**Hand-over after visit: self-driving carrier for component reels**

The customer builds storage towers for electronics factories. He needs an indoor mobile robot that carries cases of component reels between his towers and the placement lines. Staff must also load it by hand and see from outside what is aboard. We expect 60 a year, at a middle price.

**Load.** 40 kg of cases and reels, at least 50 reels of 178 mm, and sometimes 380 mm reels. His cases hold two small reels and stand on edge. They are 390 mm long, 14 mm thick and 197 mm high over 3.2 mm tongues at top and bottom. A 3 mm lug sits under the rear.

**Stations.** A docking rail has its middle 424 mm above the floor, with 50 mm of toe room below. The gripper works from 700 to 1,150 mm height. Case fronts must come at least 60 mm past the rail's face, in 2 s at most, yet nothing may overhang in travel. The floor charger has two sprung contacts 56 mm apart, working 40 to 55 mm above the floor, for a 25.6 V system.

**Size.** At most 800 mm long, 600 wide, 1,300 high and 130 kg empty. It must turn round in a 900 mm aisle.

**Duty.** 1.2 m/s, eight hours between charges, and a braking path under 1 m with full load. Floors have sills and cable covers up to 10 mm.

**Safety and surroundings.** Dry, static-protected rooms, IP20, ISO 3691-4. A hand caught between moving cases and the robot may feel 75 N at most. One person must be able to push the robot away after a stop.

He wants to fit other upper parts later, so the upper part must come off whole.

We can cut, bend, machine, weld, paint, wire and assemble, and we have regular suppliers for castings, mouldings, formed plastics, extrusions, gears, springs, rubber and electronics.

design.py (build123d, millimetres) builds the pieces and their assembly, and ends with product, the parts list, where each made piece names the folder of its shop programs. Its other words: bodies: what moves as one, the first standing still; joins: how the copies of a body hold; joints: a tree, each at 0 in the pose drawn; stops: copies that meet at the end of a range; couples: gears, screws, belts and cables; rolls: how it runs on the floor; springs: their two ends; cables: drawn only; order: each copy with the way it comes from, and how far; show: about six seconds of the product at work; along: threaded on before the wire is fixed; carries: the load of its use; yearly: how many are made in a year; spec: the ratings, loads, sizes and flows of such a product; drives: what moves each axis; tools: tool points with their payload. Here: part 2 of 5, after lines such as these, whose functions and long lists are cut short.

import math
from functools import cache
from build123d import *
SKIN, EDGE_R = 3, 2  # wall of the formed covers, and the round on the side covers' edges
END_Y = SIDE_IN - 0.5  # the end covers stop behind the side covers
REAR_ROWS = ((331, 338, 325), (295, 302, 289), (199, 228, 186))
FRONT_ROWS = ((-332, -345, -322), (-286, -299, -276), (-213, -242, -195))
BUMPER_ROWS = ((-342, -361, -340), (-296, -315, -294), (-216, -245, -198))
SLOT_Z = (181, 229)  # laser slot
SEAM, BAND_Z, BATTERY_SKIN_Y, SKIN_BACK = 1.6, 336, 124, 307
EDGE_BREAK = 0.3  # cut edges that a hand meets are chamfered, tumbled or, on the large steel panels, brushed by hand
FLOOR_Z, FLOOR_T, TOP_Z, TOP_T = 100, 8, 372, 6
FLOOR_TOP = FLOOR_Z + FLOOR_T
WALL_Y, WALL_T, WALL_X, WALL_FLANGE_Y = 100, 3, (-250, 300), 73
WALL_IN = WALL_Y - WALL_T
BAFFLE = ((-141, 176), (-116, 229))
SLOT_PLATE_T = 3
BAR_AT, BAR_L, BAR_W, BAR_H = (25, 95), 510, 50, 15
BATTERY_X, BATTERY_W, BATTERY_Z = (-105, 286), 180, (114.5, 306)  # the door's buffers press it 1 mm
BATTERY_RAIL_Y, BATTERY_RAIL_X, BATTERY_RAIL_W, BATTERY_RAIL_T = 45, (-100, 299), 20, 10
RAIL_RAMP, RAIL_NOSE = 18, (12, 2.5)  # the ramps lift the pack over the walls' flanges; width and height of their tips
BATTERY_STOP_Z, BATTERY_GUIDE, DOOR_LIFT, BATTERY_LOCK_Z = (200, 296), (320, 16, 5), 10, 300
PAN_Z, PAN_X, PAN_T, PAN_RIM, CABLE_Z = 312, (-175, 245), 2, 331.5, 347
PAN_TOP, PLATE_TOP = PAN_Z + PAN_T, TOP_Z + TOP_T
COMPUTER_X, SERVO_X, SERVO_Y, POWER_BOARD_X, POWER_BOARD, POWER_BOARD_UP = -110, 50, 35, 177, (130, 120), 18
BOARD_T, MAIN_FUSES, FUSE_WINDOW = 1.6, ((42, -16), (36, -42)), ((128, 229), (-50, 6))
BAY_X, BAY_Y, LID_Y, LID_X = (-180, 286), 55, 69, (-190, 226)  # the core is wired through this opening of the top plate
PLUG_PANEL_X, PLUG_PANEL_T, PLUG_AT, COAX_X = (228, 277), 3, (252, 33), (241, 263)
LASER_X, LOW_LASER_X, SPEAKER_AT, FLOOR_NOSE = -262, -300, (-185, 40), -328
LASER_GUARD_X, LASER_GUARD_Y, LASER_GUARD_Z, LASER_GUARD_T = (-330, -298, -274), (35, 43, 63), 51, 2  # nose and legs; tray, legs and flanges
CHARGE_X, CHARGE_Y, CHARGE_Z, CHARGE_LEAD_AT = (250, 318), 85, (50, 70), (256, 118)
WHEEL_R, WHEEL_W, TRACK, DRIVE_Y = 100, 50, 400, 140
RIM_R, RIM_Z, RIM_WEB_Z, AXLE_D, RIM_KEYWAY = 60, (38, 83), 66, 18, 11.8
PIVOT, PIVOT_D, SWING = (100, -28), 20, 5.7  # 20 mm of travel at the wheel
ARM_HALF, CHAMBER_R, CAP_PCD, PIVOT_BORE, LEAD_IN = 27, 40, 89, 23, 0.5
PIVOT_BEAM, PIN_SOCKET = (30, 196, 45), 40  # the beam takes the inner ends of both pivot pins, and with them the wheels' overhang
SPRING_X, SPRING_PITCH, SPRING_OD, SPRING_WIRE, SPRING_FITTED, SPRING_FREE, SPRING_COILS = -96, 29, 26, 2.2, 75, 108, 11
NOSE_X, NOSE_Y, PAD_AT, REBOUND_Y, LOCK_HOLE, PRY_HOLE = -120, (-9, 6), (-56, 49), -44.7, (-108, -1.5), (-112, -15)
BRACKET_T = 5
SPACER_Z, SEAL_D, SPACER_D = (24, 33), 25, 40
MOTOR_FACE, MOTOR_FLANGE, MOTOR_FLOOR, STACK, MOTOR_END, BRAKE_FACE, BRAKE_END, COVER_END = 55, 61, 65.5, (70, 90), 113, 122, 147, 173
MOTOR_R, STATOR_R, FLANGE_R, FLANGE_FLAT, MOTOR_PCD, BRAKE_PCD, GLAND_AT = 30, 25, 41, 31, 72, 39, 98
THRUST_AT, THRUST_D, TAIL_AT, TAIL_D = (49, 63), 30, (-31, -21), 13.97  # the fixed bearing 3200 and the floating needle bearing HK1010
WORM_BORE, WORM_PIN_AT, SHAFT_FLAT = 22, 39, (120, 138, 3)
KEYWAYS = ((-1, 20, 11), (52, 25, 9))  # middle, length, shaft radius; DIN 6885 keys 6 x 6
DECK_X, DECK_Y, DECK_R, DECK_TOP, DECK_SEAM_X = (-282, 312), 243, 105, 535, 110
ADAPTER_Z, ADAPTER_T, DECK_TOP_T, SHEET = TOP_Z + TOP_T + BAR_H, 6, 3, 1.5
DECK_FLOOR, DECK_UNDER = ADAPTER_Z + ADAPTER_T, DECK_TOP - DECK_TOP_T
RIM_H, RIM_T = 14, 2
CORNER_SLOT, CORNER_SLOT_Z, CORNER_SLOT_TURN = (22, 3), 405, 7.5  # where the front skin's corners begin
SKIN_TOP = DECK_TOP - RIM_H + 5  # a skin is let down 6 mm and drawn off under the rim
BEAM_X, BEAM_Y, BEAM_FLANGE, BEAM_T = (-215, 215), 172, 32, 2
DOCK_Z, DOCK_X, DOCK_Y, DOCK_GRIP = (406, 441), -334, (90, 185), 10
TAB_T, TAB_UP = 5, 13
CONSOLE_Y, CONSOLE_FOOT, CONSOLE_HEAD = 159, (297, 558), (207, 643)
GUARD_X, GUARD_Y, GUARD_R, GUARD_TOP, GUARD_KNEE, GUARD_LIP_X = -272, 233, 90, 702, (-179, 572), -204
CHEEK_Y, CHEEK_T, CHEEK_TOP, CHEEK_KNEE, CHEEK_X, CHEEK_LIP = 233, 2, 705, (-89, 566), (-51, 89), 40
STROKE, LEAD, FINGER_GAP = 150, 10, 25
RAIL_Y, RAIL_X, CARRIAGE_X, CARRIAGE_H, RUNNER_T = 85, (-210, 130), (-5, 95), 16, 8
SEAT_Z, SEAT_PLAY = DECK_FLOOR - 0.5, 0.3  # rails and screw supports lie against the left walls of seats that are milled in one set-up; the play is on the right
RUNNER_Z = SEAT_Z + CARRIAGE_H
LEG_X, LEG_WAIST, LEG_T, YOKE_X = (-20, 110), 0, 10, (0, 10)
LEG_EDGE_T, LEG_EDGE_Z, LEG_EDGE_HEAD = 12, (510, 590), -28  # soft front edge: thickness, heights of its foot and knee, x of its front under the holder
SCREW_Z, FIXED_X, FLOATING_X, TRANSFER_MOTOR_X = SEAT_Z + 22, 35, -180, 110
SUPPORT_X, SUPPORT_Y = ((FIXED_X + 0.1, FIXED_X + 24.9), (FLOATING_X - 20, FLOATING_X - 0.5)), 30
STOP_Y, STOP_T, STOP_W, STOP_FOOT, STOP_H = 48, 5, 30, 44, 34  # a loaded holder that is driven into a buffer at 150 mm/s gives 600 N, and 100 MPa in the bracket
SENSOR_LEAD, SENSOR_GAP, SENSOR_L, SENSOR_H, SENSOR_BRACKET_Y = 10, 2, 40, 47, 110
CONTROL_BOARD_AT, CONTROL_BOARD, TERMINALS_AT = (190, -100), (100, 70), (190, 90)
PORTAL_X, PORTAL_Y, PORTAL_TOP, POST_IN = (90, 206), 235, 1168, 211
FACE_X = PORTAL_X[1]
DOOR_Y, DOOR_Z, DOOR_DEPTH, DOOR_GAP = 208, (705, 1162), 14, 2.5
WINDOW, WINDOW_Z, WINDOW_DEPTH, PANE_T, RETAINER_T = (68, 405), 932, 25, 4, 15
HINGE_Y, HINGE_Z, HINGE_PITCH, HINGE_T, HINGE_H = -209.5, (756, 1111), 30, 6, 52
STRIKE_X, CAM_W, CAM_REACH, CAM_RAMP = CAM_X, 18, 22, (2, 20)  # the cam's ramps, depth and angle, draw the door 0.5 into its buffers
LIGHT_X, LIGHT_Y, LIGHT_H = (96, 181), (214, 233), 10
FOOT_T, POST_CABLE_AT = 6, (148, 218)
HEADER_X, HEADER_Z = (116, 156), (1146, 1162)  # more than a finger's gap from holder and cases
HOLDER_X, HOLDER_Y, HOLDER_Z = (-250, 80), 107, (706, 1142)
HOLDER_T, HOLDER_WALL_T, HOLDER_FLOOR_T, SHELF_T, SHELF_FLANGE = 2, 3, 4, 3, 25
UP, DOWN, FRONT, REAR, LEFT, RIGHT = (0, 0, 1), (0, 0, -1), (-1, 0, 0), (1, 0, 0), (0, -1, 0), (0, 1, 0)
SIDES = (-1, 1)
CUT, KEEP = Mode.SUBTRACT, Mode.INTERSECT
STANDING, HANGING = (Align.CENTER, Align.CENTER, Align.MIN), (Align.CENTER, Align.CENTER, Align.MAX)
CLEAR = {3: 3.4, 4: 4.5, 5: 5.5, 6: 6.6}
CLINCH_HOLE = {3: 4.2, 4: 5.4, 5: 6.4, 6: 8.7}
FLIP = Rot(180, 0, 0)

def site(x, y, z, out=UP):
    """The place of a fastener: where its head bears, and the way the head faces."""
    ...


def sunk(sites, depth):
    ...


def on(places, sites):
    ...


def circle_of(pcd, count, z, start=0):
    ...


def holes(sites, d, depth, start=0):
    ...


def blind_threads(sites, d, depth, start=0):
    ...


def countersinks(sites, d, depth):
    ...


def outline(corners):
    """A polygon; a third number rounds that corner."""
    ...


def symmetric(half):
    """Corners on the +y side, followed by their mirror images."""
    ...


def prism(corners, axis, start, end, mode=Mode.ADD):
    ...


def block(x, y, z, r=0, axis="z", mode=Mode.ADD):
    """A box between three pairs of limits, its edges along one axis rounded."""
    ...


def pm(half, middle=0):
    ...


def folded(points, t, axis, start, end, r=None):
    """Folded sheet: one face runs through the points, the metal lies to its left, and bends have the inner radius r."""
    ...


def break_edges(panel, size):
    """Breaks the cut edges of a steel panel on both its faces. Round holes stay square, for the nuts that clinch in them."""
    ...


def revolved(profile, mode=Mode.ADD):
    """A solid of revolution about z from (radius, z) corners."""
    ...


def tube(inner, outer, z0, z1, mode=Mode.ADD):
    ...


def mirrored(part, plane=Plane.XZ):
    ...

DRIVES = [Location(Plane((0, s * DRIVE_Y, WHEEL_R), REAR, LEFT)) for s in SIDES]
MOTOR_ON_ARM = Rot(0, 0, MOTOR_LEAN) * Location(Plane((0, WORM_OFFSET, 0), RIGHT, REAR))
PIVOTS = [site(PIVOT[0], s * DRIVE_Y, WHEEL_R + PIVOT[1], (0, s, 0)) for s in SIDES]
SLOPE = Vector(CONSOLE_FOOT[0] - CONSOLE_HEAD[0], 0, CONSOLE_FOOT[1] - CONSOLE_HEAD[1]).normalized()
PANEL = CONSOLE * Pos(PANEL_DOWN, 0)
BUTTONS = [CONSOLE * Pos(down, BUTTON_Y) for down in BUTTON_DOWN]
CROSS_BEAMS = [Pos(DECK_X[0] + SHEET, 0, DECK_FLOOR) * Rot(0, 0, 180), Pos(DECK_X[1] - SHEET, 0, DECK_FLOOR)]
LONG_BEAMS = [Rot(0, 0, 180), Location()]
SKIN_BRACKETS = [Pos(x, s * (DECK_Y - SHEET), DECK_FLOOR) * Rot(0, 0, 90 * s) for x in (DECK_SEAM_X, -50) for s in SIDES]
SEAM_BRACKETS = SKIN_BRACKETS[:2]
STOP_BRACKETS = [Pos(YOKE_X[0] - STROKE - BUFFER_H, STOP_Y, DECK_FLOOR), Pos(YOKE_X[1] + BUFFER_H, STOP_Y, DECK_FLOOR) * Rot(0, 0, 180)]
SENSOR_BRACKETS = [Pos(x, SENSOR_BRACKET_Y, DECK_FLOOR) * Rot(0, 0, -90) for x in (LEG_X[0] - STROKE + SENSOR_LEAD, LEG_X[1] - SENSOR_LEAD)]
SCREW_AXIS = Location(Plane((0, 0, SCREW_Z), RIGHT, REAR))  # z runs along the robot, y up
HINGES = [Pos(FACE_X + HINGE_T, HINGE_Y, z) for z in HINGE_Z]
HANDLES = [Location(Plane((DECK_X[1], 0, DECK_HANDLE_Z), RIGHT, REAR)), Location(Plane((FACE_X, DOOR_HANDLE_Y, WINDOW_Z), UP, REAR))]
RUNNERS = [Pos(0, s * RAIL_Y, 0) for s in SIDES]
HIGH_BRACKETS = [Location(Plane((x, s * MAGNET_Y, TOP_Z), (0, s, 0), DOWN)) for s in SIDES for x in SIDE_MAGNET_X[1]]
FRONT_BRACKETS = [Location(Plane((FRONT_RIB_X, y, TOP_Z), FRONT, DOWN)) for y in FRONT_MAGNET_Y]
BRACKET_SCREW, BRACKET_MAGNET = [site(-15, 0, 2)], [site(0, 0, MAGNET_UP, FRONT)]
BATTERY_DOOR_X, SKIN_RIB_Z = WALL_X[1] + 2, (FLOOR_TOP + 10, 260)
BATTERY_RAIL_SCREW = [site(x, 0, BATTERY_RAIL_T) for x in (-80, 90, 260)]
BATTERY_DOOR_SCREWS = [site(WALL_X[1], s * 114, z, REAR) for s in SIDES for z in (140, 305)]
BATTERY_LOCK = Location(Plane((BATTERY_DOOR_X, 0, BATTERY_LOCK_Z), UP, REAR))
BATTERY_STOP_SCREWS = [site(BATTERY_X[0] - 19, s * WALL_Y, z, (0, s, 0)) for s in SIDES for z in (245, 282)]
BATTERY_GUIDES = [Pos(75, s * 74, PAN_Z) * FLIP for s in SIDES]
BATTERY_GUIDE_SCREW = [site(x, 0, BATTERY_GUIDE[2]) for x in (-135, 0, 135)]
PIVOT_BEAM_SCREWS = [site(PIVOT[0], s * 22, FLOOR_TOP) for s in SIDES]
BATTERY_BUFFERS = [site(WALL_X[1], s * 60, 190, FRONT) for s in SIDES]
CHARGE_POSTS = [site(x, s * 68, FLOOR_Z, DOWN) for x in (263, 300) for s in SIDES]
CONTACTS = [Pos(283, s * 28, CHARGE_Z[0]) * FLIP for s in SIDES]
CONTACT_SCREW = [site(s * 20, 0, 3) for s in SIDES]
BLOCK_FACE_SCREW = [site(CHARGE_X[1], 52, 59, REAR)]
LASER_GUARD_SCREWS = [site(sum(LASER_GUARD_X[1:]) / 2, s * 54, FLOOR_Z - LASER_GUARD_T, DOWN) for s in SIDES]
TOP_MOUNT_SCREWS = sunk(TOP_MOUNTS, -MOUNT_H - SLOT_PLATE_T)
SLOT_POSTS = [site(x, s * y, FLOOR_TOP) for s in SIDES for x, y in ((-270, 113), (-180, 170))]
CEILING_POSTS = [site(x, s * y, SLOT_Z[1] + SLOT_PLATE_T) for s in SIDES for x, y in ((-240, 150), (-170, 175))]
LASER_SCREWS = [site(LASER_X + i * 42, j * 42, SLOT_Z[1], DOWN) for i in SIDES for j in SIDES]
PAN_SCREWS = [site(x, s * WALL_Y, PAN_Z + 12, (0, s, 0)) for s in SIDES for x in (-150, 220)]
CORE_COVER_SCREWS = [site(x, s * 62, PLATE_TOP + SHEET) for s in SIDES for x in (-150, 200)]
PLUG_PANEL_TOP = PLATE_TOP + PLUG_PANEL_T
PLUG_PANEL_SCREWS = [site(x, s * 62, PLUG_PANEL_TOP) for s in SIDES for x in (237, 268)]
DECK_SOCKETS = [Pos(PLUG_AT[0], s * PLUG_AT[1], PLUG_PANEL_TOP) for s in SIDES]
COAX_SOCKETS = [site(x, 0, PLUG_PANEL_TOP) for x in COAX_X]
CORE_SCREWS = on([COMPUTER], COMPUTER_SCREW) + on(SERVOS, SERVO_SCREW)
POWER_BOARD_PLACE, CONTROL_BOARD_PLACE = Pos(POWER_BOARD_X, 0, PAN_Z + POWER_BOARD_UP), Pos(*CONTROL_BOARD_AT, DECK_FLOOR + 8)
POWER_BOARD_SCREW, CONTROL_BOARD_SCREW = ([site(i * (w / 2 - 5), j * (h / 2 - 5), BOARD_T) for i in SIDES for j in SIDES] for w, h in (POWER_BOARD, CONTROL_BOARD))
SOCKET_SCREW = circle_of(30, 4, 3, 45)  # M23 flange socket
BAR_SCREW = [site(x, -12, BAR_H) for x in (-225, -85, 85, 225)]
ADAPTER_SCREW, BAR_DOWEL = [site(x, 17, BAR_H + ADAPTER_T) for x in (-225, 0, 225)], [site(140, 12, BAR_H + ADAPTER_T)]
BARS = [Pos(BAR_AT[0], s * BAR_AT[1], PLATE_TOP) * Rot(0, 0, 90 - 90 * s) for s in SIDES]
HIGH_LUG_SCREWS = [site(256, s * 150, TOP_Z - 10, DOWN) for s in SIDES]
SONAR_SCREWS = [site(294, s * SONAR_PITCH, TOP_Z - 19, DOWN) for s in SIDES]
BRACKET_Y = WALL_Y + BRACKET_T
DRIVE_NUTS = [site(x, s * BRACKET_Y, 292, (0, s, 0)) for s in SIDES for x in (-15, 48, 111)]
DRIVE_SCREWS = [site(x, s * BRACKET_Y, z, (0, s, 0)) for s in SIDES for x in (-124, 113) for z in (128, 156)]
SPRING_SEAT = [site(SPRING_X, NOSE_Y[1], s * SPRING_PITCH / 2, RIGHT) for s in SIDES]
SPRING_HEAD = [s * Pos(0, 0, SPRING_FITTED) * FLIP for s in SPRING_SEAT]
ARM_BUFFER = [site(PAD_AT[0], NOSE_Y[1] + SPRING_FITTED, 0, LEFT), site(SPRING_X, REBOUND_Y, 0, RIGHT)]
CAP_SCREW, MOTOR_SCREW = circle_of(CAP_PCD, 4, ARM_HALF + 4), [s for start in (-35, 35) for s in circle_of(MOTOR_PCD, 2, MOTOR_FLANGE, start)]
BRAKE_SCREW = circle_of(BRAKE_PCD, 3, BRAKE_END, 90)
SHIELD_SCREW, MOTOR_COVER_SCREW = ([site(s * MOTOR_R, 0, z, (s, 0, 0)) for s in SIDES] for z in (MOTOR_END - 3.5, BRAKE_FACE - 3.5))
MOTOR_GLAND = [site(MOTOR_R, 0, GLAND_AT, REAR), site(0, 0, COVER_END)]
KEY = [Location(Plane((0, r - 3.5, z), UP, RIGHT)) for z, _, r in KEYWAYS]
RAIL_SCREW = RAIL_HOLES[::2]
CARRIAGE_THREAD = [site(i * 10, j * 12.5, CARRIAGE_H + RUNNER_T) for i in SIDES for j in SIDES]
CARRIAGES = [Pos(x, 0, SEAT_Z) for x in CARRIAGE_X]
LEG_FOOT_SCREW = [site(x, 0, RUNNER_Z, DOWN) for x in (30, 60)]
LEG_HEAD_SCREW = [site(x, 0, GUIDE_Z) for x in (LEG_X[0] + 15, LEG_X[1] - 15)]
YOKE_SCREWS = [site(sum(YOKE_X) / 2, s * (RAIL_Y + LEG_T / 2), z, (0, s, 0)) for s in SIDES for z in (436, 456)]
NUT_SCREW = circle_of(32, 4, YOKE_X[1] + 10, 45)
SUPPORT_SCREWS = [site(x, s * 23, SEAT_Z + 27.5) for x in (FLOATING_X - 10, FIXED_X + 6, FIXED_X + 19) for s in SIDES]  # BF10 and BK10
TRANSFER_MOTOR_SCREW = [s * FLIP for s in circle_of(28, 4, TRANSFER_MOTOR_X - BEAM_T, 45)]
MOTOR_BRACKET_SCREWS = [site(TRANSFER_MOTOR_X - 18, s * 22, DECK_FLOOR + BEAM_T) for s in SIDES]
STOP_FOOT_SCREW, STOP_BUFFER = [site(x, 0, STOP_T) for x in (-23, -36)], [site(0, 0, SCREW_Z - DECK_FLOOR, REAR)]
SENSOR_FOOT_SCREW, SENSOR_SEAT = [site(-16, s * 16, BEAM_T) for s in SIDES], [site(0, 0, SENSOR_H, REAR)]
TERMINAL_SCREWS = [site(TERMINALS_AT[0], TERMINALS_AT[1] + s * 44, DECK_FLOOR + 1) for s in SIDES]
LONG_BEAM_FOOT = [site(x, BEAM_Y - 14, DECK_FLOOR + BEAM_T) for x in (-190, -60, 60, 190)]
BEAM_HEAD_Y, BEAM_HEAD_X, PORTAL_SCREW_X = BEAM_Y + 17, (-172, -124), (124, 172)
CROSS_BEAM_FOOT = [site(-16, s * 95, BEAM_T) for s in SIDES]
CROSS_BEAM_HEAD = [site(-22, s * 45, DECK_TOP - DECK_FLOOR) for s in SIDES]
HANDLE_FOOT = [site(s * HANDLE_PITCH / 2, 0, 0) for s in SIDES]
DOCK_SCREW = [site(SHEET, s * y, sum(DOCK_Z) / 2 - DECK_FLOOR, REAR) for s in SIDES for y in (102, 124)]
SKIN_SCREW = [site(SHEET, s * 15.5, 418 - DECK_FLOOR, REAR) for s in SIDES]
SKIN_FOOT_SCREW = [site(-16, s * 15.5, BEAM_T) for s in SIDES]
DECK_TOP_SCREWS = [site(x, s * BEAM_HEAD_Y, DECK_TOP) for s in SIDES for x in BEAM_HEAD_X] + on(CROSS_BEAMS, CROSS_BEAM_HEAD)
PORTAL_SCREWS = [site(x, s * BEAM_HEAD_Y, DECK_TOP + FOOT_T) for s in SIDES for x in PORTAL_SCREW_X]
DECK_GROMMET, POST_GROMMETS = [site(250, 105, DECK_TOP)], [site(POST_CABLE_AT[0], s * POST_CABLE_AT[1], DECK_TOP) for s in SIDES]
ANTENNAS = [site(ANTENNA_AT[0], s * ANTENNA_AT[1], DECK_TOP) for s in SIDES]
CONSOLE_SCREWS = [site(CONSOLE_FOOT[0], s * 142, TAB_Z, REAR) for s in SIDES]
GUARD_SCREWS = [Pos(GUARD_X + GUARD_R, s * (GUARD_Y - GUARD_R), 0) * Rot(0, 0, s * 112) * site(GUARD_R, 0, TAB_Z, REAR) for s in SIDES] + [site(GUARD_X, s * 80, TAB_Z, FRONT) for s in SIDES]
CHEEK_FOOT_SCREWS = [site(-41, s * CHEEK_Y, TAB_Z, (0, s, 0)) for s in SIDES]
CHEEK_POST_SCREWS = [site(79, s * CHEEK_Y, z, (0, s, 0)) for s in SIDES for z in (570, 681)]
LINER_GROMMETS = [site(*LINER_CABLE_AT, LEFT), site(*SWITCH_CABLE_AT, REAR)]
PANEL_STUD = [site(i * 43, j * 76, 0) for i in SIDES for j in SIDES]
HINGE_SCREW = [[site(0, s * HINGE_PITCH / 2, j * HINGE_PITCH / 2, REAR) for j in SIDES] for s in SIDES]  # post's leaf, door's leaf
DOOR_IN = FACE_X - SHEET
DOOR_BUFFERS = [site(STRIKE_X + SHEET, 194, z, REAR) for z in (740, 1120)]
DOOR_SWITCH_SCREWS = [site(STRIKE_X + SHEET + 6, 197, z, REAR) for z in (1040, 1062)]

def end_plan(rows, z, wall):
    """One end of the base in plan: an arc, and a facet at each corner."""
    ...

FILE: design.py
def make_top_plate():
    top = PLATE_TOP
    with BuildPart() as p:
        for rows in (FRONT_ROWS, REAR_ROWS):
            extrude(end_plan(rows, top, SKIN + 1.2), amount=TOP_T, dir=DOWN)
        block(pm(100), pm(END_Y), (TOP_Z, top))
        block(pm(400), pm(END_Y - 0.3), (TOP_Z, top), mode=KEEP)
        block((302, 400), pm(121), (TOP_Z, top), 3, mode=CUT)
        holes(on(BARS, BAR_SCREW), CLEAR[6], 30)
        holes(on(HIGH_BRACKETS + FRONT_BRACKETS, BRACKET_SCREW) + HIGH_LUG_SCREWS + SONAR_SCREWS, 5, 30)
        holes(sunk(CEILING_POSTS, -150), CLEAR[5], 20)
        block(BAY_X, pm(BAY_Y), (TOP_Z, top), 10, mode=CUT)
        holes(CORE_COVER_SCREWS + PLUG_PANEL_SCREWS, 4, 12)
    return p.part


def make_payload_bar():
    with BuildPart() as p:
        block(pm(BAR_L / 2), pm(BAR_W / 2), (0, BAR_H))
        countersinks(BAR_SCREW, 6, BAR_H)
        holes(ADAPTER_SCREW, 6, 30)
        holes(BAR_DOWEL, 5.98, 30)
    return p.part


def slot_plate(rows, z, wall):
    (x0, y0), (x1, y1) = BAFFLE
    with BuildPart() as p:
        extrude(Pos(0, 0, z - sum(SLOT_Z) / 2) * end_plan(rows, sum(SLOT_Z) / 2, wall), amount=SLOT_PLATE_T, dir=UP)
        prism(symmetric([(-400, END_Y), (x1 - 2, END_Y), (x1 - 2, y1), (x1 + 1, y1 - 3), (x0 + 3, y0 - 2, 5)]), "z", z, z + SLOT_PLATE_T, KEEP)
    return p.part


def make_slot_floor():
    with BuildPart() as p:
        add(slot_plate(BUMPER_ROWS, SLOT_Z[0] - SLOT_PLATE_T, SKIN + 6))
        holes(sunk(SLOT_POSTS, -80), CLEAR[5], 20)
        holes(TOP_MOUNT_SCREWS, CLEAR[4], SLOT_PLATE_T)
    return p.part


def make_slot_ceiling():
    with BuildPart() as p:
        add(slot_plate(FRONT_ROWS, SLOT_Z[1], SKIN + 2.5))
        holes(CEILING_POSTS + LASER_SCREWS, CLEAR[5], SLOT_PLATE_T)
        holes([site(LASER_X, 0, SLOT_Z[1], DOWN)], 94, SLOT_PLATE_T)
    return p.part


def make_baffle():
    with BuildPart() as p:
        folded(symmetric([(BAFFLE[1][0] - 3, BAFFLE[1][1] - 4), BAFFLE[0]])[::-1], 2, "z", SLOT_Z[0], SLOT_Z[1] - 1)
    return p.part


def make_low_laser_guard():
    """A tray under the low laser's hood; its legs stand behind the scan."""
    (nose, front, rear), (tray, leg, flange), top = LASER_GUARD_X, LASER_GUARD_Y, FLOOR_Z - LASER_GUARD_T
    with BuildPart() as p:
        folded([(-flange, top), (-leg, top), (-leg, LASER_GUARD_Z), (leg, LASER_GUARD_Z), (leg, top), (flange, top)], LASER_GUARD_T, "x", front, rear)
        prism(symmetric([(front, tray), (nose + 12, tray, 5), (nose, tray - 12, 5)]), "z", LASER_GUARD_Z, LASER_GUARD_Z + LASER_GUARD_T)
        holes(LASER_GUARD_SCREWS, CLEAR[4], LASER_GUARD_T)
    return p.part


def battery_rail_outline():
    (front, rear), half = BATTERY_RAIL_X, BATTERY_RAIL_W / 2
    return symmetric([(front, half, 2), (rear - RAIL_RAMP, half), (rear, RAIL_NOSE[0] / 2)])


def make_battery_rail():
    rear = BATTERY_RAIL_X[1]
    with BuildPart() as p:
        prism(battery_rail_outline(), "z", 0, BATTERY_RAIL_T)
        prism([(rear - RAIL_RAMP, BATTERY_RAIL_T), (rear, RAIL_NOSE[1]), (rear, BATTERY_RAIL_T)], "y", *pm(BATTERY_RAIL_W), CUT)
        countersinks(BATTERY_RAIL_SCREW, 5, BATTERY_RAIL_T)
    return p.part


def make_battery_guide():
    """Holds the pack down on its rails."""
    with BuildPart() as p:
        block(pm(BATTERY_GUIDE[0] / 2), pm(BATTERY_GUIDE[1] / 2), (0, BATTERY_GUIDE[2]), 5)
        countersinks(BATTERY_GUIDE_SCREW, 4, BATTERY_GUIDE[2])
    return p.part


def make_battery_stop():
    with BuildPart() as p:
        folded(symmetric([(BATTERY_X[0] - 31, -WALL_IN), (BATTERY_X[0], -WALL_IN)]), WALL_T, "z", *BATTERY_STOP_Z)
        holes(BATTERY_STOP_SCREWS, CLINCH_HOLE[5], 2 * WALL_T)
    return p.part


def lock_hole(place, depth):
    """The 19 mm hole with flats of a cam lock."""
    with BuildSketch(Plane(place)) as sketch:
        Circle(9.65)
        Rectangle(16.3, 30, mode=KEEP)
    extrude(sketch.sketch, amount=-depth, mode=CUT)


def make_battery_door():
    """Hangs on four shoulder screws by its keyholes; the lock's cam keeps it from being lifted off them."""
    x = (WALL_X[1], BATTERY_DOOR_X)
    with BuildPart() as p:
        block(x, pm(124), (FLOOR_TOP + 1, BAND_Z - DOOR_LIFT - 1), 8, "x")
        for _, y, z in (s.position for s in BATTERY_DOOR_SCREWS):
            block(x, pm(3.7, y), (z - DOOR_LIFT - 4, z + 3.5), 3.5, "x", CUT)
            holes([site(x[1], y, z - DOOR_LIFT, REAR)], 12, 2)
        block(x, pm(40), (215, 240), 10, "x", CUT)  # grip
        lock_hole(BATTERY_LOCK, 2)
        holes(BATTERY_BUFFERS, CLINCH_HOLE[6], 2)
    return p.part


def make_core_pan():
    with BuildPart() as p:
        folded([(-WALL_IN, PAN_RIM), (-WALL_IN, PAN_Z), (WALL_IN, PAN_Z), (WALL_IN, PAN_RIM)], PAN_T, "x", *PAN_X)
        holes(PAN_SCREWS, CLINCH_HOLE[5], 6)
        holes(on(BATTERY_GUIDES, BATTERY_GUIDE_SCREW), CLINCH_HOLE[4], 10)
        block(*FUSE_WINDOW, (PAN_Z, PAN_TOP), 6, mode=CUT)  # the fuses hang in it, and are changed with the battery out
        holes(CORE_SCREWS, CLEAR[4], PAN_T)
        holes(on([POWER_BOARD_PLACE], POWER_BOARD_SCREW), CLINCH_HOLE[3], 20)
    return p.part


def make_core_cover():
    with BuildPart() as p:
        block(LID_X, pm(LID_Y), (PLATE_TOP, PLATE_TOP + SHEET), 5)
        holes(CORE_COVER_SCREWS, CLEAR[4], SHEET)
        with BuildSketch(Plane.XY.offset(PLATE_TOP)):  # vents
            with Locations((sum(LID_X) / 2, 0)), GridLocations(24, 0, 15, 1):
                SlotOverall(90, 8, rotation=90)
        extrude(amount=SHEET, mode=CUT)
    return p.part


def make_plug_panel():
    """Carries the sockets for the top module; its tongue is the strike of the battery door's lock."""
    back = BAY_X[1] - 1
    with BuildPart() as p:
        block(PLUG_PANEL_X, pm(LID_Y), (PLATE_TOP, PLUG_PANEL_TOP), 3)
        folded([(back, BATTERY_LOCK_Z + CAM_REACH + 1), (back, PLUG_PANEL_TOP), (PLUG_PANEL_X[1] - 5, PLUG_PANEL_TOP)], PLUG_PANEL_T, "y", *pm(12))
        holes(PLUG_PANEL_SCREWS, CLEAR[4], PLUG_PANEL_T)
        holes(DECK_SOCKETS, 20.5, PLUG_PANEL_T)
        holes(on(DECK_SOCKETS, SOCKET_SCREW), 3, 10)
        holes(COAX_SOCKETS, 6.5, PLUG_PANEL_T)
    return p.part


def make_pivot_beam():
    (wide, long, high), z = PIVOT_BEAM, WHEEL_R + PIVOT[1]
    mouths = [site(PIVOT[0], s * long / 2, z, (0, s, 0)) for s in SIDES]
    with BuildPart() as p:
        block(pm(wide / 2, PIVOT[0]), pm(long / 2), (FLOOR_Z - high, FLOOR_Z))
        holes(mouths, PIVOT_D, PIN_SOCKET + 8)  # H7
        with Locations(*mouths):
            Cone(PIVOT_D / 2, PIVOT_D / 2 + 1, 1, align=HANGING, mode=CUT)
        blind_threads(PIVOT_BEAM_SCREWS, 6, 14, FLOOR_T)
    return p.part


def make_power_board():
    with BuildPart() as p:
        block(pm(POWER_BOARD[0] / 2), pm(POWER_BOARD[1] / 2), (0, BOARD_T))
        holes(POWER_BOARD_SCREW, 3.2, BOARD_T)
        holes([Pos(*at, BOARD_T) for at in MAIN_FUSES], 2.4, BOARD_T)  # pegs of the fuse holders
    return p.part


def make_charge_block():
    with BuildPart() as p:
        block(CHARGE_X, pm(CHARGE_Y), CHARGE_Z, 5)
        holes(sunk(CHARGE_POSTS, -60), CLEAR[5], 40)
        holes(on(CONTACTS, CONTACT_SCREW), 4, 30)
        holes(CONTACTS, 9, 30)  # the leads are soldered to the backs of the contacts
        blind_threads(BLOCK_FACE_SCREW, 4, 10)
    return p.part


def make_charge_contact():
    with BuildPart() as p:
        block(pm(28), pm(16), (0, 3), 4)
        countersinks(CONTACT_SCREW, 4, 3)
    return p.part


# ---------------------------------------------------------------- drive module
def arm_outline():
    face = MOTOR_FACE * math.sqrt(2)  # x + y along the motor's face
    back, boss = PIVOT[0] + 19, PIVOT[1] + 19
    return outline([(NOSE_X, NOSE_Y[0], 4), (-52, NOSE_Y[0], 10.5), (-52, -52, 31), (back, PIVOT[1] - 20, 18), (back, boss, 18), (face - boss, boss, 10.5),
                    (face - 98, 98, 6), (-34, 84, 5), (-34, PAD_AT[1], 10.5), (-72, PAD_AT[1], 4), (-72, NOSE_Y[1], 10.5), (NOSE_X, NOSE_Y[1], 4)])


WORM_BORES = ((THRUST_D, THRUST_AT[0]), (WORM_BORE, TAIL_AT[1]), (TAIL_D, TAIL_AT[0] - 1))  # diameter and floor


def make_swing_arm():
    """Swing arm and worm gearbox in one, the same on both sides; filled with grease, its flanges sealed with liquid gasket."""
    with BuildPart() as p:
        extrude(arm_outline(), amount=ARM_HALF, dir=UP, both=True)
        holes([site(0, 0, ARM_HALF)], 2 * CHAMBER_R, 2 * ARM_HALF)
        holes([site(*PIVOT, ARM_HALF)], PIVOT_BORE, 2 * ARM_HALF)  # H7 for the bushes
        holes([site(*LOCK_HOLE, ARM_HALF)], 6.1, 2 * ARM_HALF)  # for the 6 mm service pin, just ahead of the tyre
        for d, floor in WORM_BORES:
            holes([MOTOR_ON_ARM * Pos(0, 0, MOTOR_FACE)], d, MOTOR_FACE - floor)
        for mouths, d in (([site(0, 0, s * ARM_HALF, (0, 0, s)) for s in SIDES], 2 * CHAMBER_R), ([site(*PIVOT, s * ARM_HALF, (0, 0, s)) for s in SIDES], PIVOT_BORE), ([MOTOR_ON_ARM * Pos(0, 0, MOTOR_FACE)], THRUST_D)):
            with Locations(*mouths):
                Cone(d / 2, d / 2 + LEAD_IN, LEAD_IN, align=HANGING, mode=CUT)
        blind_threads(on([MOTOR_ON_ARM], MOTOR_SCREW), 4, 11.5, MOTOR_FLANGE - MOTOR_FACE)
        blind_threads(on([Location(), FLIP], CAP_SCREW), 4, 10, 4)
        holes(SPRING_SEAT, 8, NOSE_Y[1] - NOSE_Y[0])
    return p.part


def make_drive_bracket_right():
    seat, ledge, reach = WHEEL_R + NOSE_Y[1] + SPRING_FITTED, WHEEL_R + REBOUND_Y, DRIVE_Y + 30
    bend = 2 * BRACKET_T
    top, bottom = seat + BRACKET_T - bend - 5, ledge - BRACKET_T + bend + 5
    with BuildPart() as p:
        prism([(-136, bottom, 6), (62, bottom, 6), (76, 52, 6), (126, 52, 12), (126, 305, 10), (-30, 305, 10), (-30, top, 4), (-136, top, 6)], "y", WALL_Y, BRACKET_Y)
        folded([(reach, seat + BRACKET_T), (WALL_Y, seat + BRACKET_T), (WALL_Y, top - 1)], BRACKET_T, "x", -114, -42)
        folded([(WALL_Y, bottom + 1), (WALL_Y, ledge - BRACKET_T), (DRIVE_Y + 14, ledge - BRACKET_T)], BRACKET_T, "x", -112, -80)
        block((5, 90), (WALL_Y, BRACKET_Y), (130, 265), 20, "y", CUT)
        holes(DRIVE_NUTS + DRIVE_SCREWS, 7, BRACKET_T)  # wide, since the pivot pin locates the module
        holes(PIVOTS[1:], PIVOT_D + 0.3, 50)
        holes([DRIVES[1] * Pos(*PRY_HOLE, 45)], 12, 15)  # an 8 mm bar set in here levers the arm's nose up to the service pin's hole
        lifted = DRIVES[1] * Pos(*PIVOT) * Rot(0, 0, -SWING) * Pos(LOCK_HOLE[0] - PIVOT[0], LOCK_HOLE[1] - PIVOT[1], 45)
        holes([lifted], 6.5, 15)
        holes(on(DRIVES[1:], SPRING_HEAD), 8, BRACKET_T)
        holes(on(DRIVES[1:], ARM_BUFFER), 6, BRACKET_T)
    return p.part


def make_drive_bracket_left():
    return mirrored(make_drive_bracket_right())


PIN_END, PIN_SEAT = ARM_HALF + 1.6, BRACKET_Y - DRIVE_Y
PIN_FOOT = PIVOT_BEAM[1] / 2 - PIN_SOCKET - DRIVE_Y
PIVOT_PIN = [(0, PIN_FOOT), (9, PIN_FOOT), (9.97, PIN_FOOT + 2), (9.97, PIN_SEAT), (15, PIN_SEAT), (15, -PIN_END), (9.97, -PIN_END), (9.97, PIN_END - 1), (9.4, PIN_END), (0, PIN_END)]
SPRING_PILOT = [(0, -5), (3.5, -5), (4.04, -4), (4.04, 0), (10.5, 0), (10.5, 3), (8, 8), (0, 8)]
CAP_OUTSIDE = [(21.5, 12), (39.3, 12), (39.98, 12.7), (39.98, ARM_HALF), (50, ARM_HALF), (50, ARM_HALF + 4)]
SEAL_CAP = [*CAP_OUTSIDE, (18, 31), (17.5, 30.5), (17.5, 24), (20.995, 24), (20.995, 12.5)]
BLIND_CAP = [*CAP_OUTSIDE, (0, 31), (0, 27), (17.5, 27), (17.5, 24.2), (20.995, 24.2), (20.995, 12.5)]  # 0.2 of end play
OUTPUT_SHAFT = [(0, -24), (9.5, -24), (10.005, -23.5), (10.005, -12), (10.7, -12), (10.99, -11.7), (10.99, 10), (13, 10), (13, 12), (10.005, 12), (10.005, SPACER_Z[0]), (9.99, SPACER_Z[0] + 1),
                (9.99, RIM_Z[0] - 1.3), (9.7, RIM_Z[0] - 1), (8.985, RIM_Z[0] - 1), (8.985, 65), (8.5, 65.5), (0, 65.5)]
# The wheel's screw clamps hub, spacer and the bearing's inner ring against the shaft's collar; the seal runs on the spacer.
WHEEL_SPACER = [(10.3, SPACER_Z[0]), (SEAL_D / 2 - 0.3, SPACER_Z[0]), (SEAL_D / 2, SPACER_Z[0] + 0.8), (SEAL_D / 2, SPACER_Z[1]), (SPACER_D / 2, SPACER_Z[1]), (SPACER_D / 2, RIM_Z[0]), (10, RIM_Z[0]), (10, SPACER_Z[0] + 0.3)]
WHEEL_RIM = [(9.3, RIM_Z[0]), (RIM_R - 1, RIM_Z[0]), (RIM_R, RIM_Z[0] + 1), (RIM_R, 80), (68, 80), (68, RIM_Z[1]), (55, RIM_Z[1]), (54, 82), (54, RIM_WEB_Z), (AXLE_D / 2, RIM_WEB_Z), (AXLE_D / 2, RIM_Z[0] + 0.3)]
# The fixed bearing's outer ring centres the motor on the arm, and lies between a shoulder of each.
MOTOR_HOUSING = [(15.4, MOTOR_FACE), (FLANGE_R, MOTOR_FACE), (FLANGE_R, MOTOR_FLANGE), (MOTOR_R, MOTOR_FLANGE), (MOTOR_R, MOTOR_END), (25.5, MOTOR_END), (STATOR_R + 0.025, MOTOR_END - 0.5), (STATOR_R + 0.025, STACK[0]),
                 (24, STACK[0]), (24, MOTOR_FLOOR), (12, MOTOR_FLOOR), (12, THRUST_AT[1]), (14.995, THRUST_AT[1]), (14.995, MOTOR_FACE + 0.4)]
END_SHIELD = [(10, 106), (24.5, 106), (STATOR_R, 106.5), (STATOR_R, MOTOR_END), (MOTOR_R, MOTOR_END), (MOTOR_R, 115), (27.97, 115), (27.97, BRAKE_FACE - 0.5), (27.5, BRAKE_FACE), (7, BRAKE_FACE), (7, 112.5), (9.505, 112.5), (9.505, 106.5)]  # its bearing floats
MOTOR_COVER = [(28.4, 115), (MOTOR_R, 115), (MOTOR_R, COVER_END - 2), (MOTOR_R - 2, COVER_END), (0, COVER_END), (0, COVER_END - 5), (28, COVER_END - 5), (28, 115.4)]
ROTOR_SHAFT = [(0, 30), (4.5, 30), (4.99, 30.5), (4.99, THRUST_AT[0] - 1), (5.005, THRUST_AT[0]), (5.005, THRUST_AT[1]), (7.5, THRUST_AT[1]), (7.5, STACK[0] - 3), (14.5, STACK[0] - 3),
               (14.5, STACK[0]), (12.985, STACK[0]), (12.985, STACK[1] + 0.5), (12.5, STACK[1] + 1),
               (5.5, STACK[1] + 1), (5.5, 106), (4.004, 106), (4.004, 112), (3.99, 113), (3.99, SHAFT_FLAT[1] - 0.5), (3.5, SHAFT_FLAT[1]), (0, SHAFT_FLAT[1])]


def make_pivot_pin():
    with BuildPart() as p:
        revolved(PIVOT_PIN)
        blind_threads([site(0, 0, PIN_END)], 8, 17)
    return p.part


def make_spring_pilot():
    with BuildPart() as p:
        revolved(SPRING_PILOT)
    return p.part


def make_spring():
    with BuildPart() as p:
        tube(SPRING_OD - 2 * SPRING_WIRE, SPRING_OD, 0, SPRING_FITTED)
    return p.part


def bearing_cap(profile):
    with BuildPart() as p:
        revolved(profile)
        countersinks(CAP_SCREW, 4, 4)
    return p.part


def make_seal_cap():
    return bearing_cap(SEAL_CAP)


def make_blind_cap():
    return bearing_cap(BLIND_CAP)

def make_output_shaft():
    with BuildPart() as p:
        revolved(OUTPUT_SHAFT)
        for place, (_, length, _) in zip(KEY, KEYWAYS):
            with BuildSketch(Plane(place)):
                SlotOverall(length, 6)
            extrude(amount=6, mode=CUT)
        blind_threads([site(0, 0, 65.5)], 8, 17)
    return p.part


def make_wheel_spacer():
    with BuildPart() as p:
        revolved(WHEEL_SPACER)
    return p.part


def make_wheel_rim():
    with BuildPart() as p:
        revolved(WHEEL_RIM)
        block((0, RIM_KEYWAY), pm(3), RIM_Z, mode=CUT)
        holes(circle_of(72, 6, RIM_WEB_Z), 22, 30)
    return p.part


def make_motor_housing():
    with BuildPart() as p:
        revolved(MOTOR_HOUSING)
        block(pm(FLANGE_R + 1), pm(FLANGE_FLAT), (MOTOR_FACE, MOTOR_END), mode=KEEP)
        holes(MOTOR_SCREW, CLEAR[4], MOTOR_FLANGE - MOTOR_FACE)
        holes(SHIELD_SCREW, CLEAR[3], 6)
        holes(MOTOR_GLAND[:1], 12, 7)
    return p.part


def make_end_shield():
    """Steel, because the brake's disc rubs on it."""
    with BuildPart() as p:
        revolved(END_SHIELD)
        blind_threads(BRAKE_SCREW, 3, 6.5, BRAKE_END - BRAKE_FACE)
        blind_threads(SHIELD_SCREW, 3, 7, 4.5)
        blind_threads(MOTOR_COVER_SCREW, 3, 6, 1.5)
    return p.part


def make_motor_cover():
    with BuildPart() as p:
        revolved(MOTOR_COVER)
        holes(MOTOR_COVER_SCREW, CLEAR[3], 3)
        holes(MOTOR_GLAND[1:], 12, 5)
    return p.part


def make_rotor_shaft():
    with BuildPart() as p:
        revolved(ROTOR_SHAFT)
        block(pm(5), (SHAFT_FLAT[2], 5), SHAFT_FLAT[:2], mode=CUT)  # drives the brake's hub
        holes([site(0, 6, WORM_PIN_AT, RIGHT)], 3, 12)
    return p.part


# ---------------------------------------------------------------- deck
def deck_outline(grow):
    return symmetric([(DECK_X[0] - grow, DECK_Y + grow, DECK_R + grow), (DECK_X[1] + grow, DECK_Y + grow, DECK_R + grow)])


DOWELS = on(BARS, BAR_DOWEL)
SEATS = [((RAIL_X[0] - 5, RAIL_X[1] + 5), pm(7.5 + SEAT_PLAY / 2, s * RAIL_Y + SEAT_PLAY / 2)) for s in SIDES] + [((x0 - 5, x1 + 5), (-SUPPORT_Y, SUPPORT_Y + SEAT_PLAY)) for x0, x1 in SUPPORT_X]


def dowel_slot():
    """It points at the other dowel, so that their distance may stray."""
    at, way = DOWELS[0].position, DOWELS[1].position - DOWELS[0].position
    with BuildSketch() as sketch:
        with Locations((at.X, at.Y)):
            SlotOverall(9, 6.05, rotation=math.degrees(math.atan2(way.Y, way.X)))
    return sketch.sketch


def make_adapter_plate():
    with BuildPart() as p:
        prism(deck_outline(-SHEET - 0.5), "z", ADAPTER_Z, DECK_FLOOR)
        for x, y in SEATS:
            block(x, y, (SEAT_Z, DECK_FLOOR), 4.5, mode=CUT)
        holes(on(BARS, ADAPTER_SCREW), CLEAR[6], ADAPTER_T)
        holes(DOWELS[1:], 6.05, ADAPTER_T)
        extrude(Pos(0, 0, ADAPTER_Z) * dowel_slot(), amount=ADAPTER_T, dir=UP, mode=CUT)
        holes(on(RUNNERS, RAIL_SCREW) + on([CONTROL_BOARD_PLACE], CONTROL_BOARD_SCREW), 3, 20)
        holes(TERMINAL_SCREWS + MOTOR_BRACKET_SCREWS + on(SENSOR_BRACKETS, SENSOR_FOOT_SCREW) + on(SKIN_BRACKETS, SKIN_FOOT_SCREW), 4, 20)
        holes(SUPPORT_SCREWS + on(STOP_BRACKETS, STOP_FOOT_SCREW) + on(LONG_BEAMS, LONG_BEAM_FOOT) + on(CROSS_BEAMS, CROSS_BEAM_FOOT), 5, 50)
        block(pm(22, PLUG_AT[0]), pm(PLUG_AT[1] + 22), (ADAPTER_Z, DECK_FLOOR), 12, mode=CUT)
    return p.part


def make_long_beam():
    with BuildPart() as p:
        folded([(BEAM_Y + BEAM_T - BEAM_FLANGE, DECK_FLOOR), (BEAM_Y + BEAM_T, DECK_FLOOR), (BEAM_Y + BEAM_T, DECK_UNDER - BEAM_T), (BEAM_Y + BEAM_FLANGE, DECK_UNDER - BEAM_T)], BEAM_T, "x", *BEAM_X)
        holes(LONG_BEAM_FOOT, CLEAR[5], BEAM_T)
        holes([site(x, BEAM_HEAD_Y, DECK_UNDER) for x in BEAM_HEAD_X + PORTAL_SCREW_X], CLINCH_HOLE[6], BEAM_T)
        for x in (-148, 0, 148):  # cable ways
            block(pm(48, x), pm(10, BEAM_Y), (430, 500), 20, "y", CUT)
    return p.part


def make_cross_beam():
    high = DECK_UNDER - DECK_FLOOR
    with BuildPart() as p:
        folded([(-BEAM_FLANGE, 0), (0, 0), (0, high), (-BEAM_FLANGE, high)], BEAM_T, "y", *pm(135))
        block(pm(5), pm(48), (20, high - 25), 15, "x", CUT)  # for a hand
        holes(CROSS_BEAM_FOOT, CLEAR[5], BEAM_T)
        holes(sunk(CROSS_BEAM_FOOT, BEAM_T - high), 12, BEAM_T)  # for the driver
        holes(CROSS_BEAM_HEAD, CLINCH_HOLE[6], 6)
        holes(DOCK_SCREW + on([CROSS_BEAMS[1].inverse() * HANDLES[0]], HANDLE_FOOT), CLINCH_HOLE[6], 5)
    return p.part


def make_skin_bracket():  # its top flange backs the skin against the long beam
    high, reach = SKIN_TOP - 4 - DECK_FLOOR, DECK_Y - SHEET - BEAM_Y - BEAM_T - 0.6
    with BuildPart() as p:
        folded([(-26, 0), (0, 0), (0, high), (-reach, high)], BEAM_T, "y", *pm(28))
        holes(SKIN_FOOT_SCREW, CLEAR[4], BEAM_T)
        holes(sunk(SKIN_FOOT_SCREW, BEAM_T - high), 12, BEAM_T)  # for the driver
        holes(SKIN_SCREW, CLINCH_HOLE[4], 5)
    return p.part


def make_rear_skin(edge_break=EDGE_BREAK):
    with BuildPart() as p:
        folded(symmetric([(DECK_SEAM_X + 0.5, -DECK_Y), (DECK_X[1], -DECK_Y)]), SHEET, "z", ADAPTER_Z, SKIN_TOP, DECK_R - SHEET)
        holes(on(SEAM_BRACKETS, SKIN_SCREW), CLEAR[4], SHEET)
        holes(on(HANDLES[:1], HANDLE_FOOT), CLEAR[6], SHEET)
        break_edges(p.part, edge_break)
    return p.part


def make_front_skin(edge_break=EDGE_BREAK):
    with BuildPart() as p:
        folded(symmetric([(DECK_SEAM_X - 0.5, DECK_Y), (DECK_X[0], DECK_Y)]), SHEET, "z", ADAPTER_Z, SKIN_TOP, DECK_R - SHEET)
        holes(on(SEAM_BRACKETS, SKIN_SCREW), CLEAR[4], SHEET)
        holes(on(CROSS_BEAMS[:1], DOCK_SCREW), CLEAR[6], SHEET)
        corners = [Pos(DECK_X[0] + DECK_R, s * (DECK_Y - DECK_R), CORNER_SLOT_Z) * Rot(0, 0, s * (90 + CORNER_SLOT_TURN)) for s in SIDES]
        with BuildSketch(*[Plane(corner * Location(Plane.YZ.offset(DECK_R))) for corner in corners]):
            SlotOverall(*CORNER_SLOT)
        extrude(amount=-3 * SHEET, mode=CUT)
        break_edges(p.part, edge_break)
    return p.part


def dock_outline():
    with BuildSketch() as sketch:
        add(outline([(DOCK_X, DOCK_Y[0], 25), (-260, DOCK_Y[0]), (-260, DOCK_Y[1]), (DOCK_X, DOCK_Y[1], 25)]))
        add(outline(deck_outline(0)), mode=CUT)
    return sketch.sketch


DOCK_SEATS = [site(DECK_X[0] - DOCK_GRIP, s.position.Y, 0, FRONT) for s in DOCK_SCREW[2:]]


def make_dock_buffer():
    half = (DOCK_Z[1] - DOCK_Z[0]) / 2
    with BuildPart() as p:
        extrude(dock_outline(), amount=half, dir=UP, both=True)
        holes(DOCK_SEATS, 8.2, DOCK_GRIP)  # steel sleeves take the screws' force
        holes(DOCK_SEATS, 13, 50, -50)
    return p.part


def make_deck_top():
    with BuildPart() as p:
        prism(deck_outline(0.4), "z", DECK_UNDER, DECK_TOP)
        holes(DECK_TOP_SCREWS + PORTAL_SCREWS, CLEAR[6], 12)
        holes(ANTENNAS, 6.5, DECK_TOP_T)
        holes(DECK_GROMMET, 40, DECK_TOP_T)  # the grommets pass the leads with their plugs on
        holes(POST_GROMMETS, 16, DECK_TOP_T)
        for s in SIDES:
            block((LEG_WAIST - STROKE - FINGER_GAP, LEG_X[1] + FINGER_GAP), pm(LEG_T / 2 + 1, s * RAIL_Y), (DECK_UNDER, DECK_TOP), 2, mode=CUT)  # too narrow for a 12.5 mm ball
    return p.part


def make_deck_rim():
    grow = 0.5 + RIM_T
    with BuildPart() as p:
        folded([(DECK_X[1] + grow, 0.3), (DECK_X[1] + grow, DECK_Y + grow), (DECK_X[0] - grow, DECK_Y + grow), (DECK_X[0] - grow, 0.3)], RIM_T, "z", *pm(RIM_H / 2), DECK_R + 0.5)
    return p.part


def tab(length, t):
    """A tapped weld tab: it stands on its edge at x = -length."""
    with BuildPart() as p:
        prism([(-length, -8), (7, -8, 3), (7, 8, 3), (-length, 8)], "z", -t, 0)
        holes([Location()], 4, t)
    return p.part


def make_deck_tab():
    return tab(TAB_UP, TAB_T)


def make_post_tab():
    return tab(PORTAL_X[0] - CHEEK_POST_SCREWS[0].position.X, 4)


def tab_place(screw, depth, standing):
    plane = Plane(screw * Pos(0, 0, -depth))
    return Location(Plane(plane.origin, standing, plane.z_dir))


def make_console():
    with BuildPart() as p:
        folded([(CONSOLE_FOOT[0], DECK_TOP), CONSOLE_FOOT, (CONSOLE_HEAD[0] + 0.5, CONSOLE_HEAD[1] + 0.5 * SLOPE.Z / SLOPE.X)], SHEET, "y", *pm(CONSOLE_Y - SHEET))
        holes(CONSOLE_SCREWS, CLEAR[4], SHEET)
        with BuildSketch(Plane(PANEL)):
            RectangleRounded(76, 142, 4)
        extrude(amount=-SHEET, mode=CUT)
        holes(on([PANEL], PANEL_STUD), CLEAR[3], SHEET)
        holes(BUTTONS, 22.3, SHEET)
    return p.part


def make_console_side():
    with BuildPart() as p:
        prism([(CONSOLE_HEAD[0] - 0.5, DECK_TOP), (CONSOLE_FOOT[0], DECK_TOP), (*CONSOLE_FOOT, 3), CONSOLE_HEAD, (CONSOLE_HEAD[0] - 0.5, CONSOLE_HEAD[1])], "y", 0, SHEET)
    return p.part


def make_guard_wall(edge_break=EDGE_BREAK):
    with BuildPart() as p:
        folded(symmetric([(-170, GUARD_Y), (GUARD_X, GUARD_Y)]), SHEET, "z", DECK_TOP, GUARD_TOP, GUARD_R - SHEET)
        prism([(-300, DECK_TOP), (GUARD_KNEE[0], DECK_TOP), GUARD_KNEE, (GUARD_LIP_X, GUARD_TOP), (-300, GUARD_TOP)], "y", *pm(300), KEEP)
        holes(GUARD_SCREWS, CLEAR[4], 2)
        break_edges(p.part, edge_break)
    return p.part


def make_guard_face(edge_break=EDGE_BREAK):
    """The guard's top and its sloping inner face."""
    gap, lip_y = SHEET + 0.2, 228
    with BuildPart() as p:
        folded([(GUARD_KNEE[0], DECK_TOP), GUARD_KNEE, (GUARD_LIP_X, GUARD_TOP), (GUARD_X, GUARD_TOP)], SHEET, "y", *pm(GUARD_Y))
        prism([(s * y, z) for s in SIDES for y, z in ((GUARD_Y - gap, DECK_TOP), (GUARD_Y - gap, GUARD_KNEE[1] + 20), (lip_y - 1, GUARD_TOP - 5), (lip_y - 1, GUARD_TOP))[::s]], "x", -300, -170, KEEP)
        prism(symmetric([(GUARD_X + gap, GUARD_Y - gap, GUARD_R - gap), (-100, GUARD_Y - gap)]), "z", DECK_TOP, GUARD_TOP, KEEP)
        break_edges(p.part, edge_break)
    return p.part


def make_cheek_right():
    with BuildPart() as p:
        folded([(CHEEK_Y, DECK_TOP), (CHEEK_Y, CHEEK_TOP), (CHEEK_Y - CHEEK_LIP, CHEEK_TOP)], CHEEK_T, "x", CHEEK_KNEE[0], CHEEK_X[1])
        prism([(CHEEK_KNEE[0], DECK_TOP), (100, DECK_TOP), (100, CHEEK_TOP), (CHEEK_X[0], CHEEK_TOP), (CHEEK_X[0], CHEEK_TOP - 2 * CHEEK_T - 1), CHEEK_KNEE], "y", 0, 300, KEEP)
        holes(CHEEK_FOOT_SCREWS + CHEEK_POST_SCREWS, CLEAR[4], CHEEK_T)
    return p.part


def make_cheek_left():
    return mirrored(make_cheek_right())


# ---------------------------------------------------------------- transfer
def make_runner():
    with BuildPart() as p:
        block((CARRIAGE_X[0] - 18, CARRIAGE_X[1] + 18), pm(17), (RUNNER_Z, RUNNER_Z + RUNNER_T), 3)
        holes(on(CARRIAGES, CARRIAGE_THREAD), CLEAR[3], RUNNER_T)
        countersinks(LEG_FOOT_SCREW, 5, RUNNER_T)
    return p.part


def make_leg():
    """Its waist leaves room for the soft edge, and for a finger before the guard and the end of the slot."""
    (front, rear), foot, head, waist = LEG_X, RUNNER_Z + RUNNER_T, HOLDER_Z[0], LEG_WAIST + LEG_EDGE_T
    with BuildPart() as p:
        prism([(front, foot), (rear, foot), (rear, head), (LEG_EDGE_HEAD + LEG_EDGE_T, head), (waist, LEG_EDGE_Z[1]), (waist, 502, 10), (front, 470, 10)], "y", *pm(LEG_T / 2))
        block(pm(25, (waist + rear) / 2), pm(LEG_T), (560, 670), 20, "y", CUT)
        blind_threads(LEG_FOOT_SCREW, 5, 14, RUNNER_T)
        blind_threads(LEG_HEAD_SCREW, 5, 14, HOLDER_FLOOR_T)
        holes([RUNNERS[1].inverse() * s for s in YOKE_SCREWS[2:]], CLEAR[5], LEG_T)
    return p.part


def make_leg_edge():
    """Yields to a hand that is caught before the leg."""
    (low, knee), head = LEG_EDGE_Z, HOLDER_Z[0]
    with BuildPart() as p:
        prism([(LEG_WAIST, low), (LEG_WAIST + LEG_EDGE_T, low), (LEG_WAIST + LEG_EDGE_T, knee), (LEG_EDGE_HEAD + LEG_EDGE_T, head), (LEG_EDGE_HEAD, head), (LEG_WAIST, knee)], "y", *pm(LEG_T / 2))
    return p.part


def make_yoke():
    wide, step = RAIL_Y - LEG_T / 2, RUNNER_Z + RUNNER_T + 4
    with BuildPart() as p:
        prism([(s * y, z, *r) for s in SIDES for y, z, *r in ((65, DECK_FLOOR + 4, 3), (65, step, 4.5), (wide, step), (wide, 466))[::s]], "x", *YOKE_X)
        holes([SCREW_AXIS * Pos(0, 0, YOKE_X[1])], 24.4, 10)
        holes(on([SCREW_AXIS], NUT_SCREW), 4, 20)
        blind_threads(YOKE_SCREWS, 5, 12, LEG_T)
    return p.part


def make_motor_bracket():
    with BuildPart() as p:
        folded([(TRANSFER_MOTOR_X - 28, DECK_FLOOR), (TRANSFER_MOTOR_X, DECK_FLOOR), (TRANSFER_MOTOR_X, SCREW_Z + 20)], BEAM_T, "y", *pm(30))
        holes(MOTOR_BRACKET_SCREWS, CLEAR[4], BEAM_T)
        holes(on([SCREW_AXIS], TRANSFER_MOTOR_SCREW), CLEAR[3], BEAM_T)
        holes([SCREW_AXIS * Pos(0, 0, TRANSFER_MOTOR_X)], 22.3, BEAM_T)
    return p.part


def make_stop_bracket():
    with BuildPart() as p:
        folded([(-STOP_FOOT, 0), (0, 0), (0, STOP_H)], STOP_T, "y", *pm(STOP_W / 2))
        holes(STOP_FOOT_SCREW, CLEAR[5], STOP_T)
        holes(STOP_BUFFER, 6, STOP_T)
    return p.part


def make_sensor_bracket():
    with BuildPart() as p:
        folded([(-26, 0), (0, 0), (0, SENSOR_H + 14)], BEAM_T, "y", *pm(23))
        holes(SENSOR_FOOT_SCREW, CLEAR[4], BEAM_T)
        holes(SENSOR_SEAT, 12.4, BEAM_T)
    return p.part


def make_control_board():
    with BuildPart() as p:
        block(pm(CONTROL_BOARD[0] / 2), pm(CONTROL_BOARD[1] / 2), (0, BOARD_T))
        holes(CONTROL_BOARD_SCREW, 3.2, BOARD_T)
    return p.part


# ---------------------------------------------------------------- portal and door
POST_ROOM_X, POST_ROOM_Y = (PORTAL_X[0] + SHEET, DOOR_IN), (POST_IN + SHEET, PORTAL_Y - SHEET)
LINER_Z = (DECK_TOP + FOOT_T, PORTAL_TOP)


def make_portal(edge_break=EDGE_BREAK):
    with BuildPart() as p:
        folded(symmetric([(PORTAL_X[0], -POST_IN), (PORTAL_X[0], -PORTAL_Y), (FACE_X, -PORTAL_Y)]), SHEET, "z", DECK_TOP, PORTAL_TOP)
        block(pm(5, FACE_X), pm(DOOR_Y + DOOR_GAP), (DOOR_Z[0] - DOOR_GAP, 1200), 2, "x", CUT)
        for place in (Location(), Pos(0, HINGE_PITCH - 2 * HINGE_Y, 0)):  # the far post has the same holes
            holes(on([place * h for h in HINGES], HINGE_SCREW[0]), CLINCH_HOLE[5], 8)
        break_edges(p.part, edge_break)
    return p.part


def make_hinge_liner(edge_break=EDGE_BREAK):
    with BuildPart() as p:
        block(POST_ROOM_X, pm(SHEET / 2, -POST_IN - SHEET / 2), LINER_Z)
        break_edges(p.part, edge_break)
    return p.part


def make_lock_liner(edge_break=EDGE_BREAK):  # its flange is the door's stop and the lock's strike
    with BuildPart() as p:
        folded([(POST_ROOM_X[0], POST_IN), (STRIKE_X, POST_IN), (STRIKE_X, 182)], SHEET, "z", *LINER_Z)
        block(pm(5, STRIKE_X), (170, 200), pm(28, WINDOW_Z), 4, "x", CUT)  # lets the turned cam pass
        holes(DOOR_BUFFERS, CLINCH_HOLE[6], SHEET)
        holes(DOOR_SWITCH_SCREWS, CLINCH_HOLE[3], 10)
        holes(LINER_GROMMETS, 14, SHEET)
        break_edges(p.part, edge_break)
    return p.part


def post_plate(half, y0):
    return [(-half, y0, 2), (half, y0, 2), (half, POST_ROOM_Y[1], 2), (-half, POST_ROOM_Y[1], 2)]


POST_HALF = (POST_ROOM_X[1] - POST_ROOM_X[0]) / 2
POSTS = [Pos(POST_CABLE_AT[0], 0, 0) * turn for turn in LONG_BEAMS]


def make_post_foot():  # its seam underneath is ground flush
    with BuildPart() as p:
        prism(post_plate(POST_HALF, BEAM_Y), "z", DECK_TOP, DECK_TOP + FOOT_T)
        holes([POSTS[1].inverse() * s for s in PORTAL_SCREWS[2:]], CLEAR[6], FOOT_T)
        holes([site(0, POST_CABLE_AT[1], DECK_TOP + FOOT_T)], 20, FOOT_T)
    return p.part


def make_post_cap():
    with BuildPart() as p:
        prism(post_plate(POST_HALF, POST_ROOM_Y[0]), "z", PORTAL_TOP - 3, PORTAL_TOP)
        holes([site(0, sum(POST_ROOM_Y) / 2, PORTAL_TOP)], 10, 3)
    return p.part


def make_header():
    with BuildPart() as p:
        folded([(HEADER_X[i], HEADER_Z[j]) for i, j in ((1, 0), (1, 1), (0, 1), (0, 0))], SHEET, "y", *pm(POST_IN))
    return p.part


LENS, LENS_ROOM = (LIGHT_X[1] - LIGHT_X[0], LIGHT_Y[1] - LIGHT_Y[0]), (73, 12, 6)


def make_light_lens():
    with BuildPart() as p:
        block(pm(LENS[0] / 2), pm(LENS[1] / 2), (0, LIGHT_H), 3)
        block(pm(LENS_ROOM[0] / 2), pm(LENS_ROOM[1] / 2), (0, LENS_ROOM[2]), 3.5, mode=CUT)
    return p.part


def window_opening(x):
    block(x, pm(WINDOW[0] / 2), pm(WINDOW[1] / 2, WINDOW_Z), 12, "x", CUT)
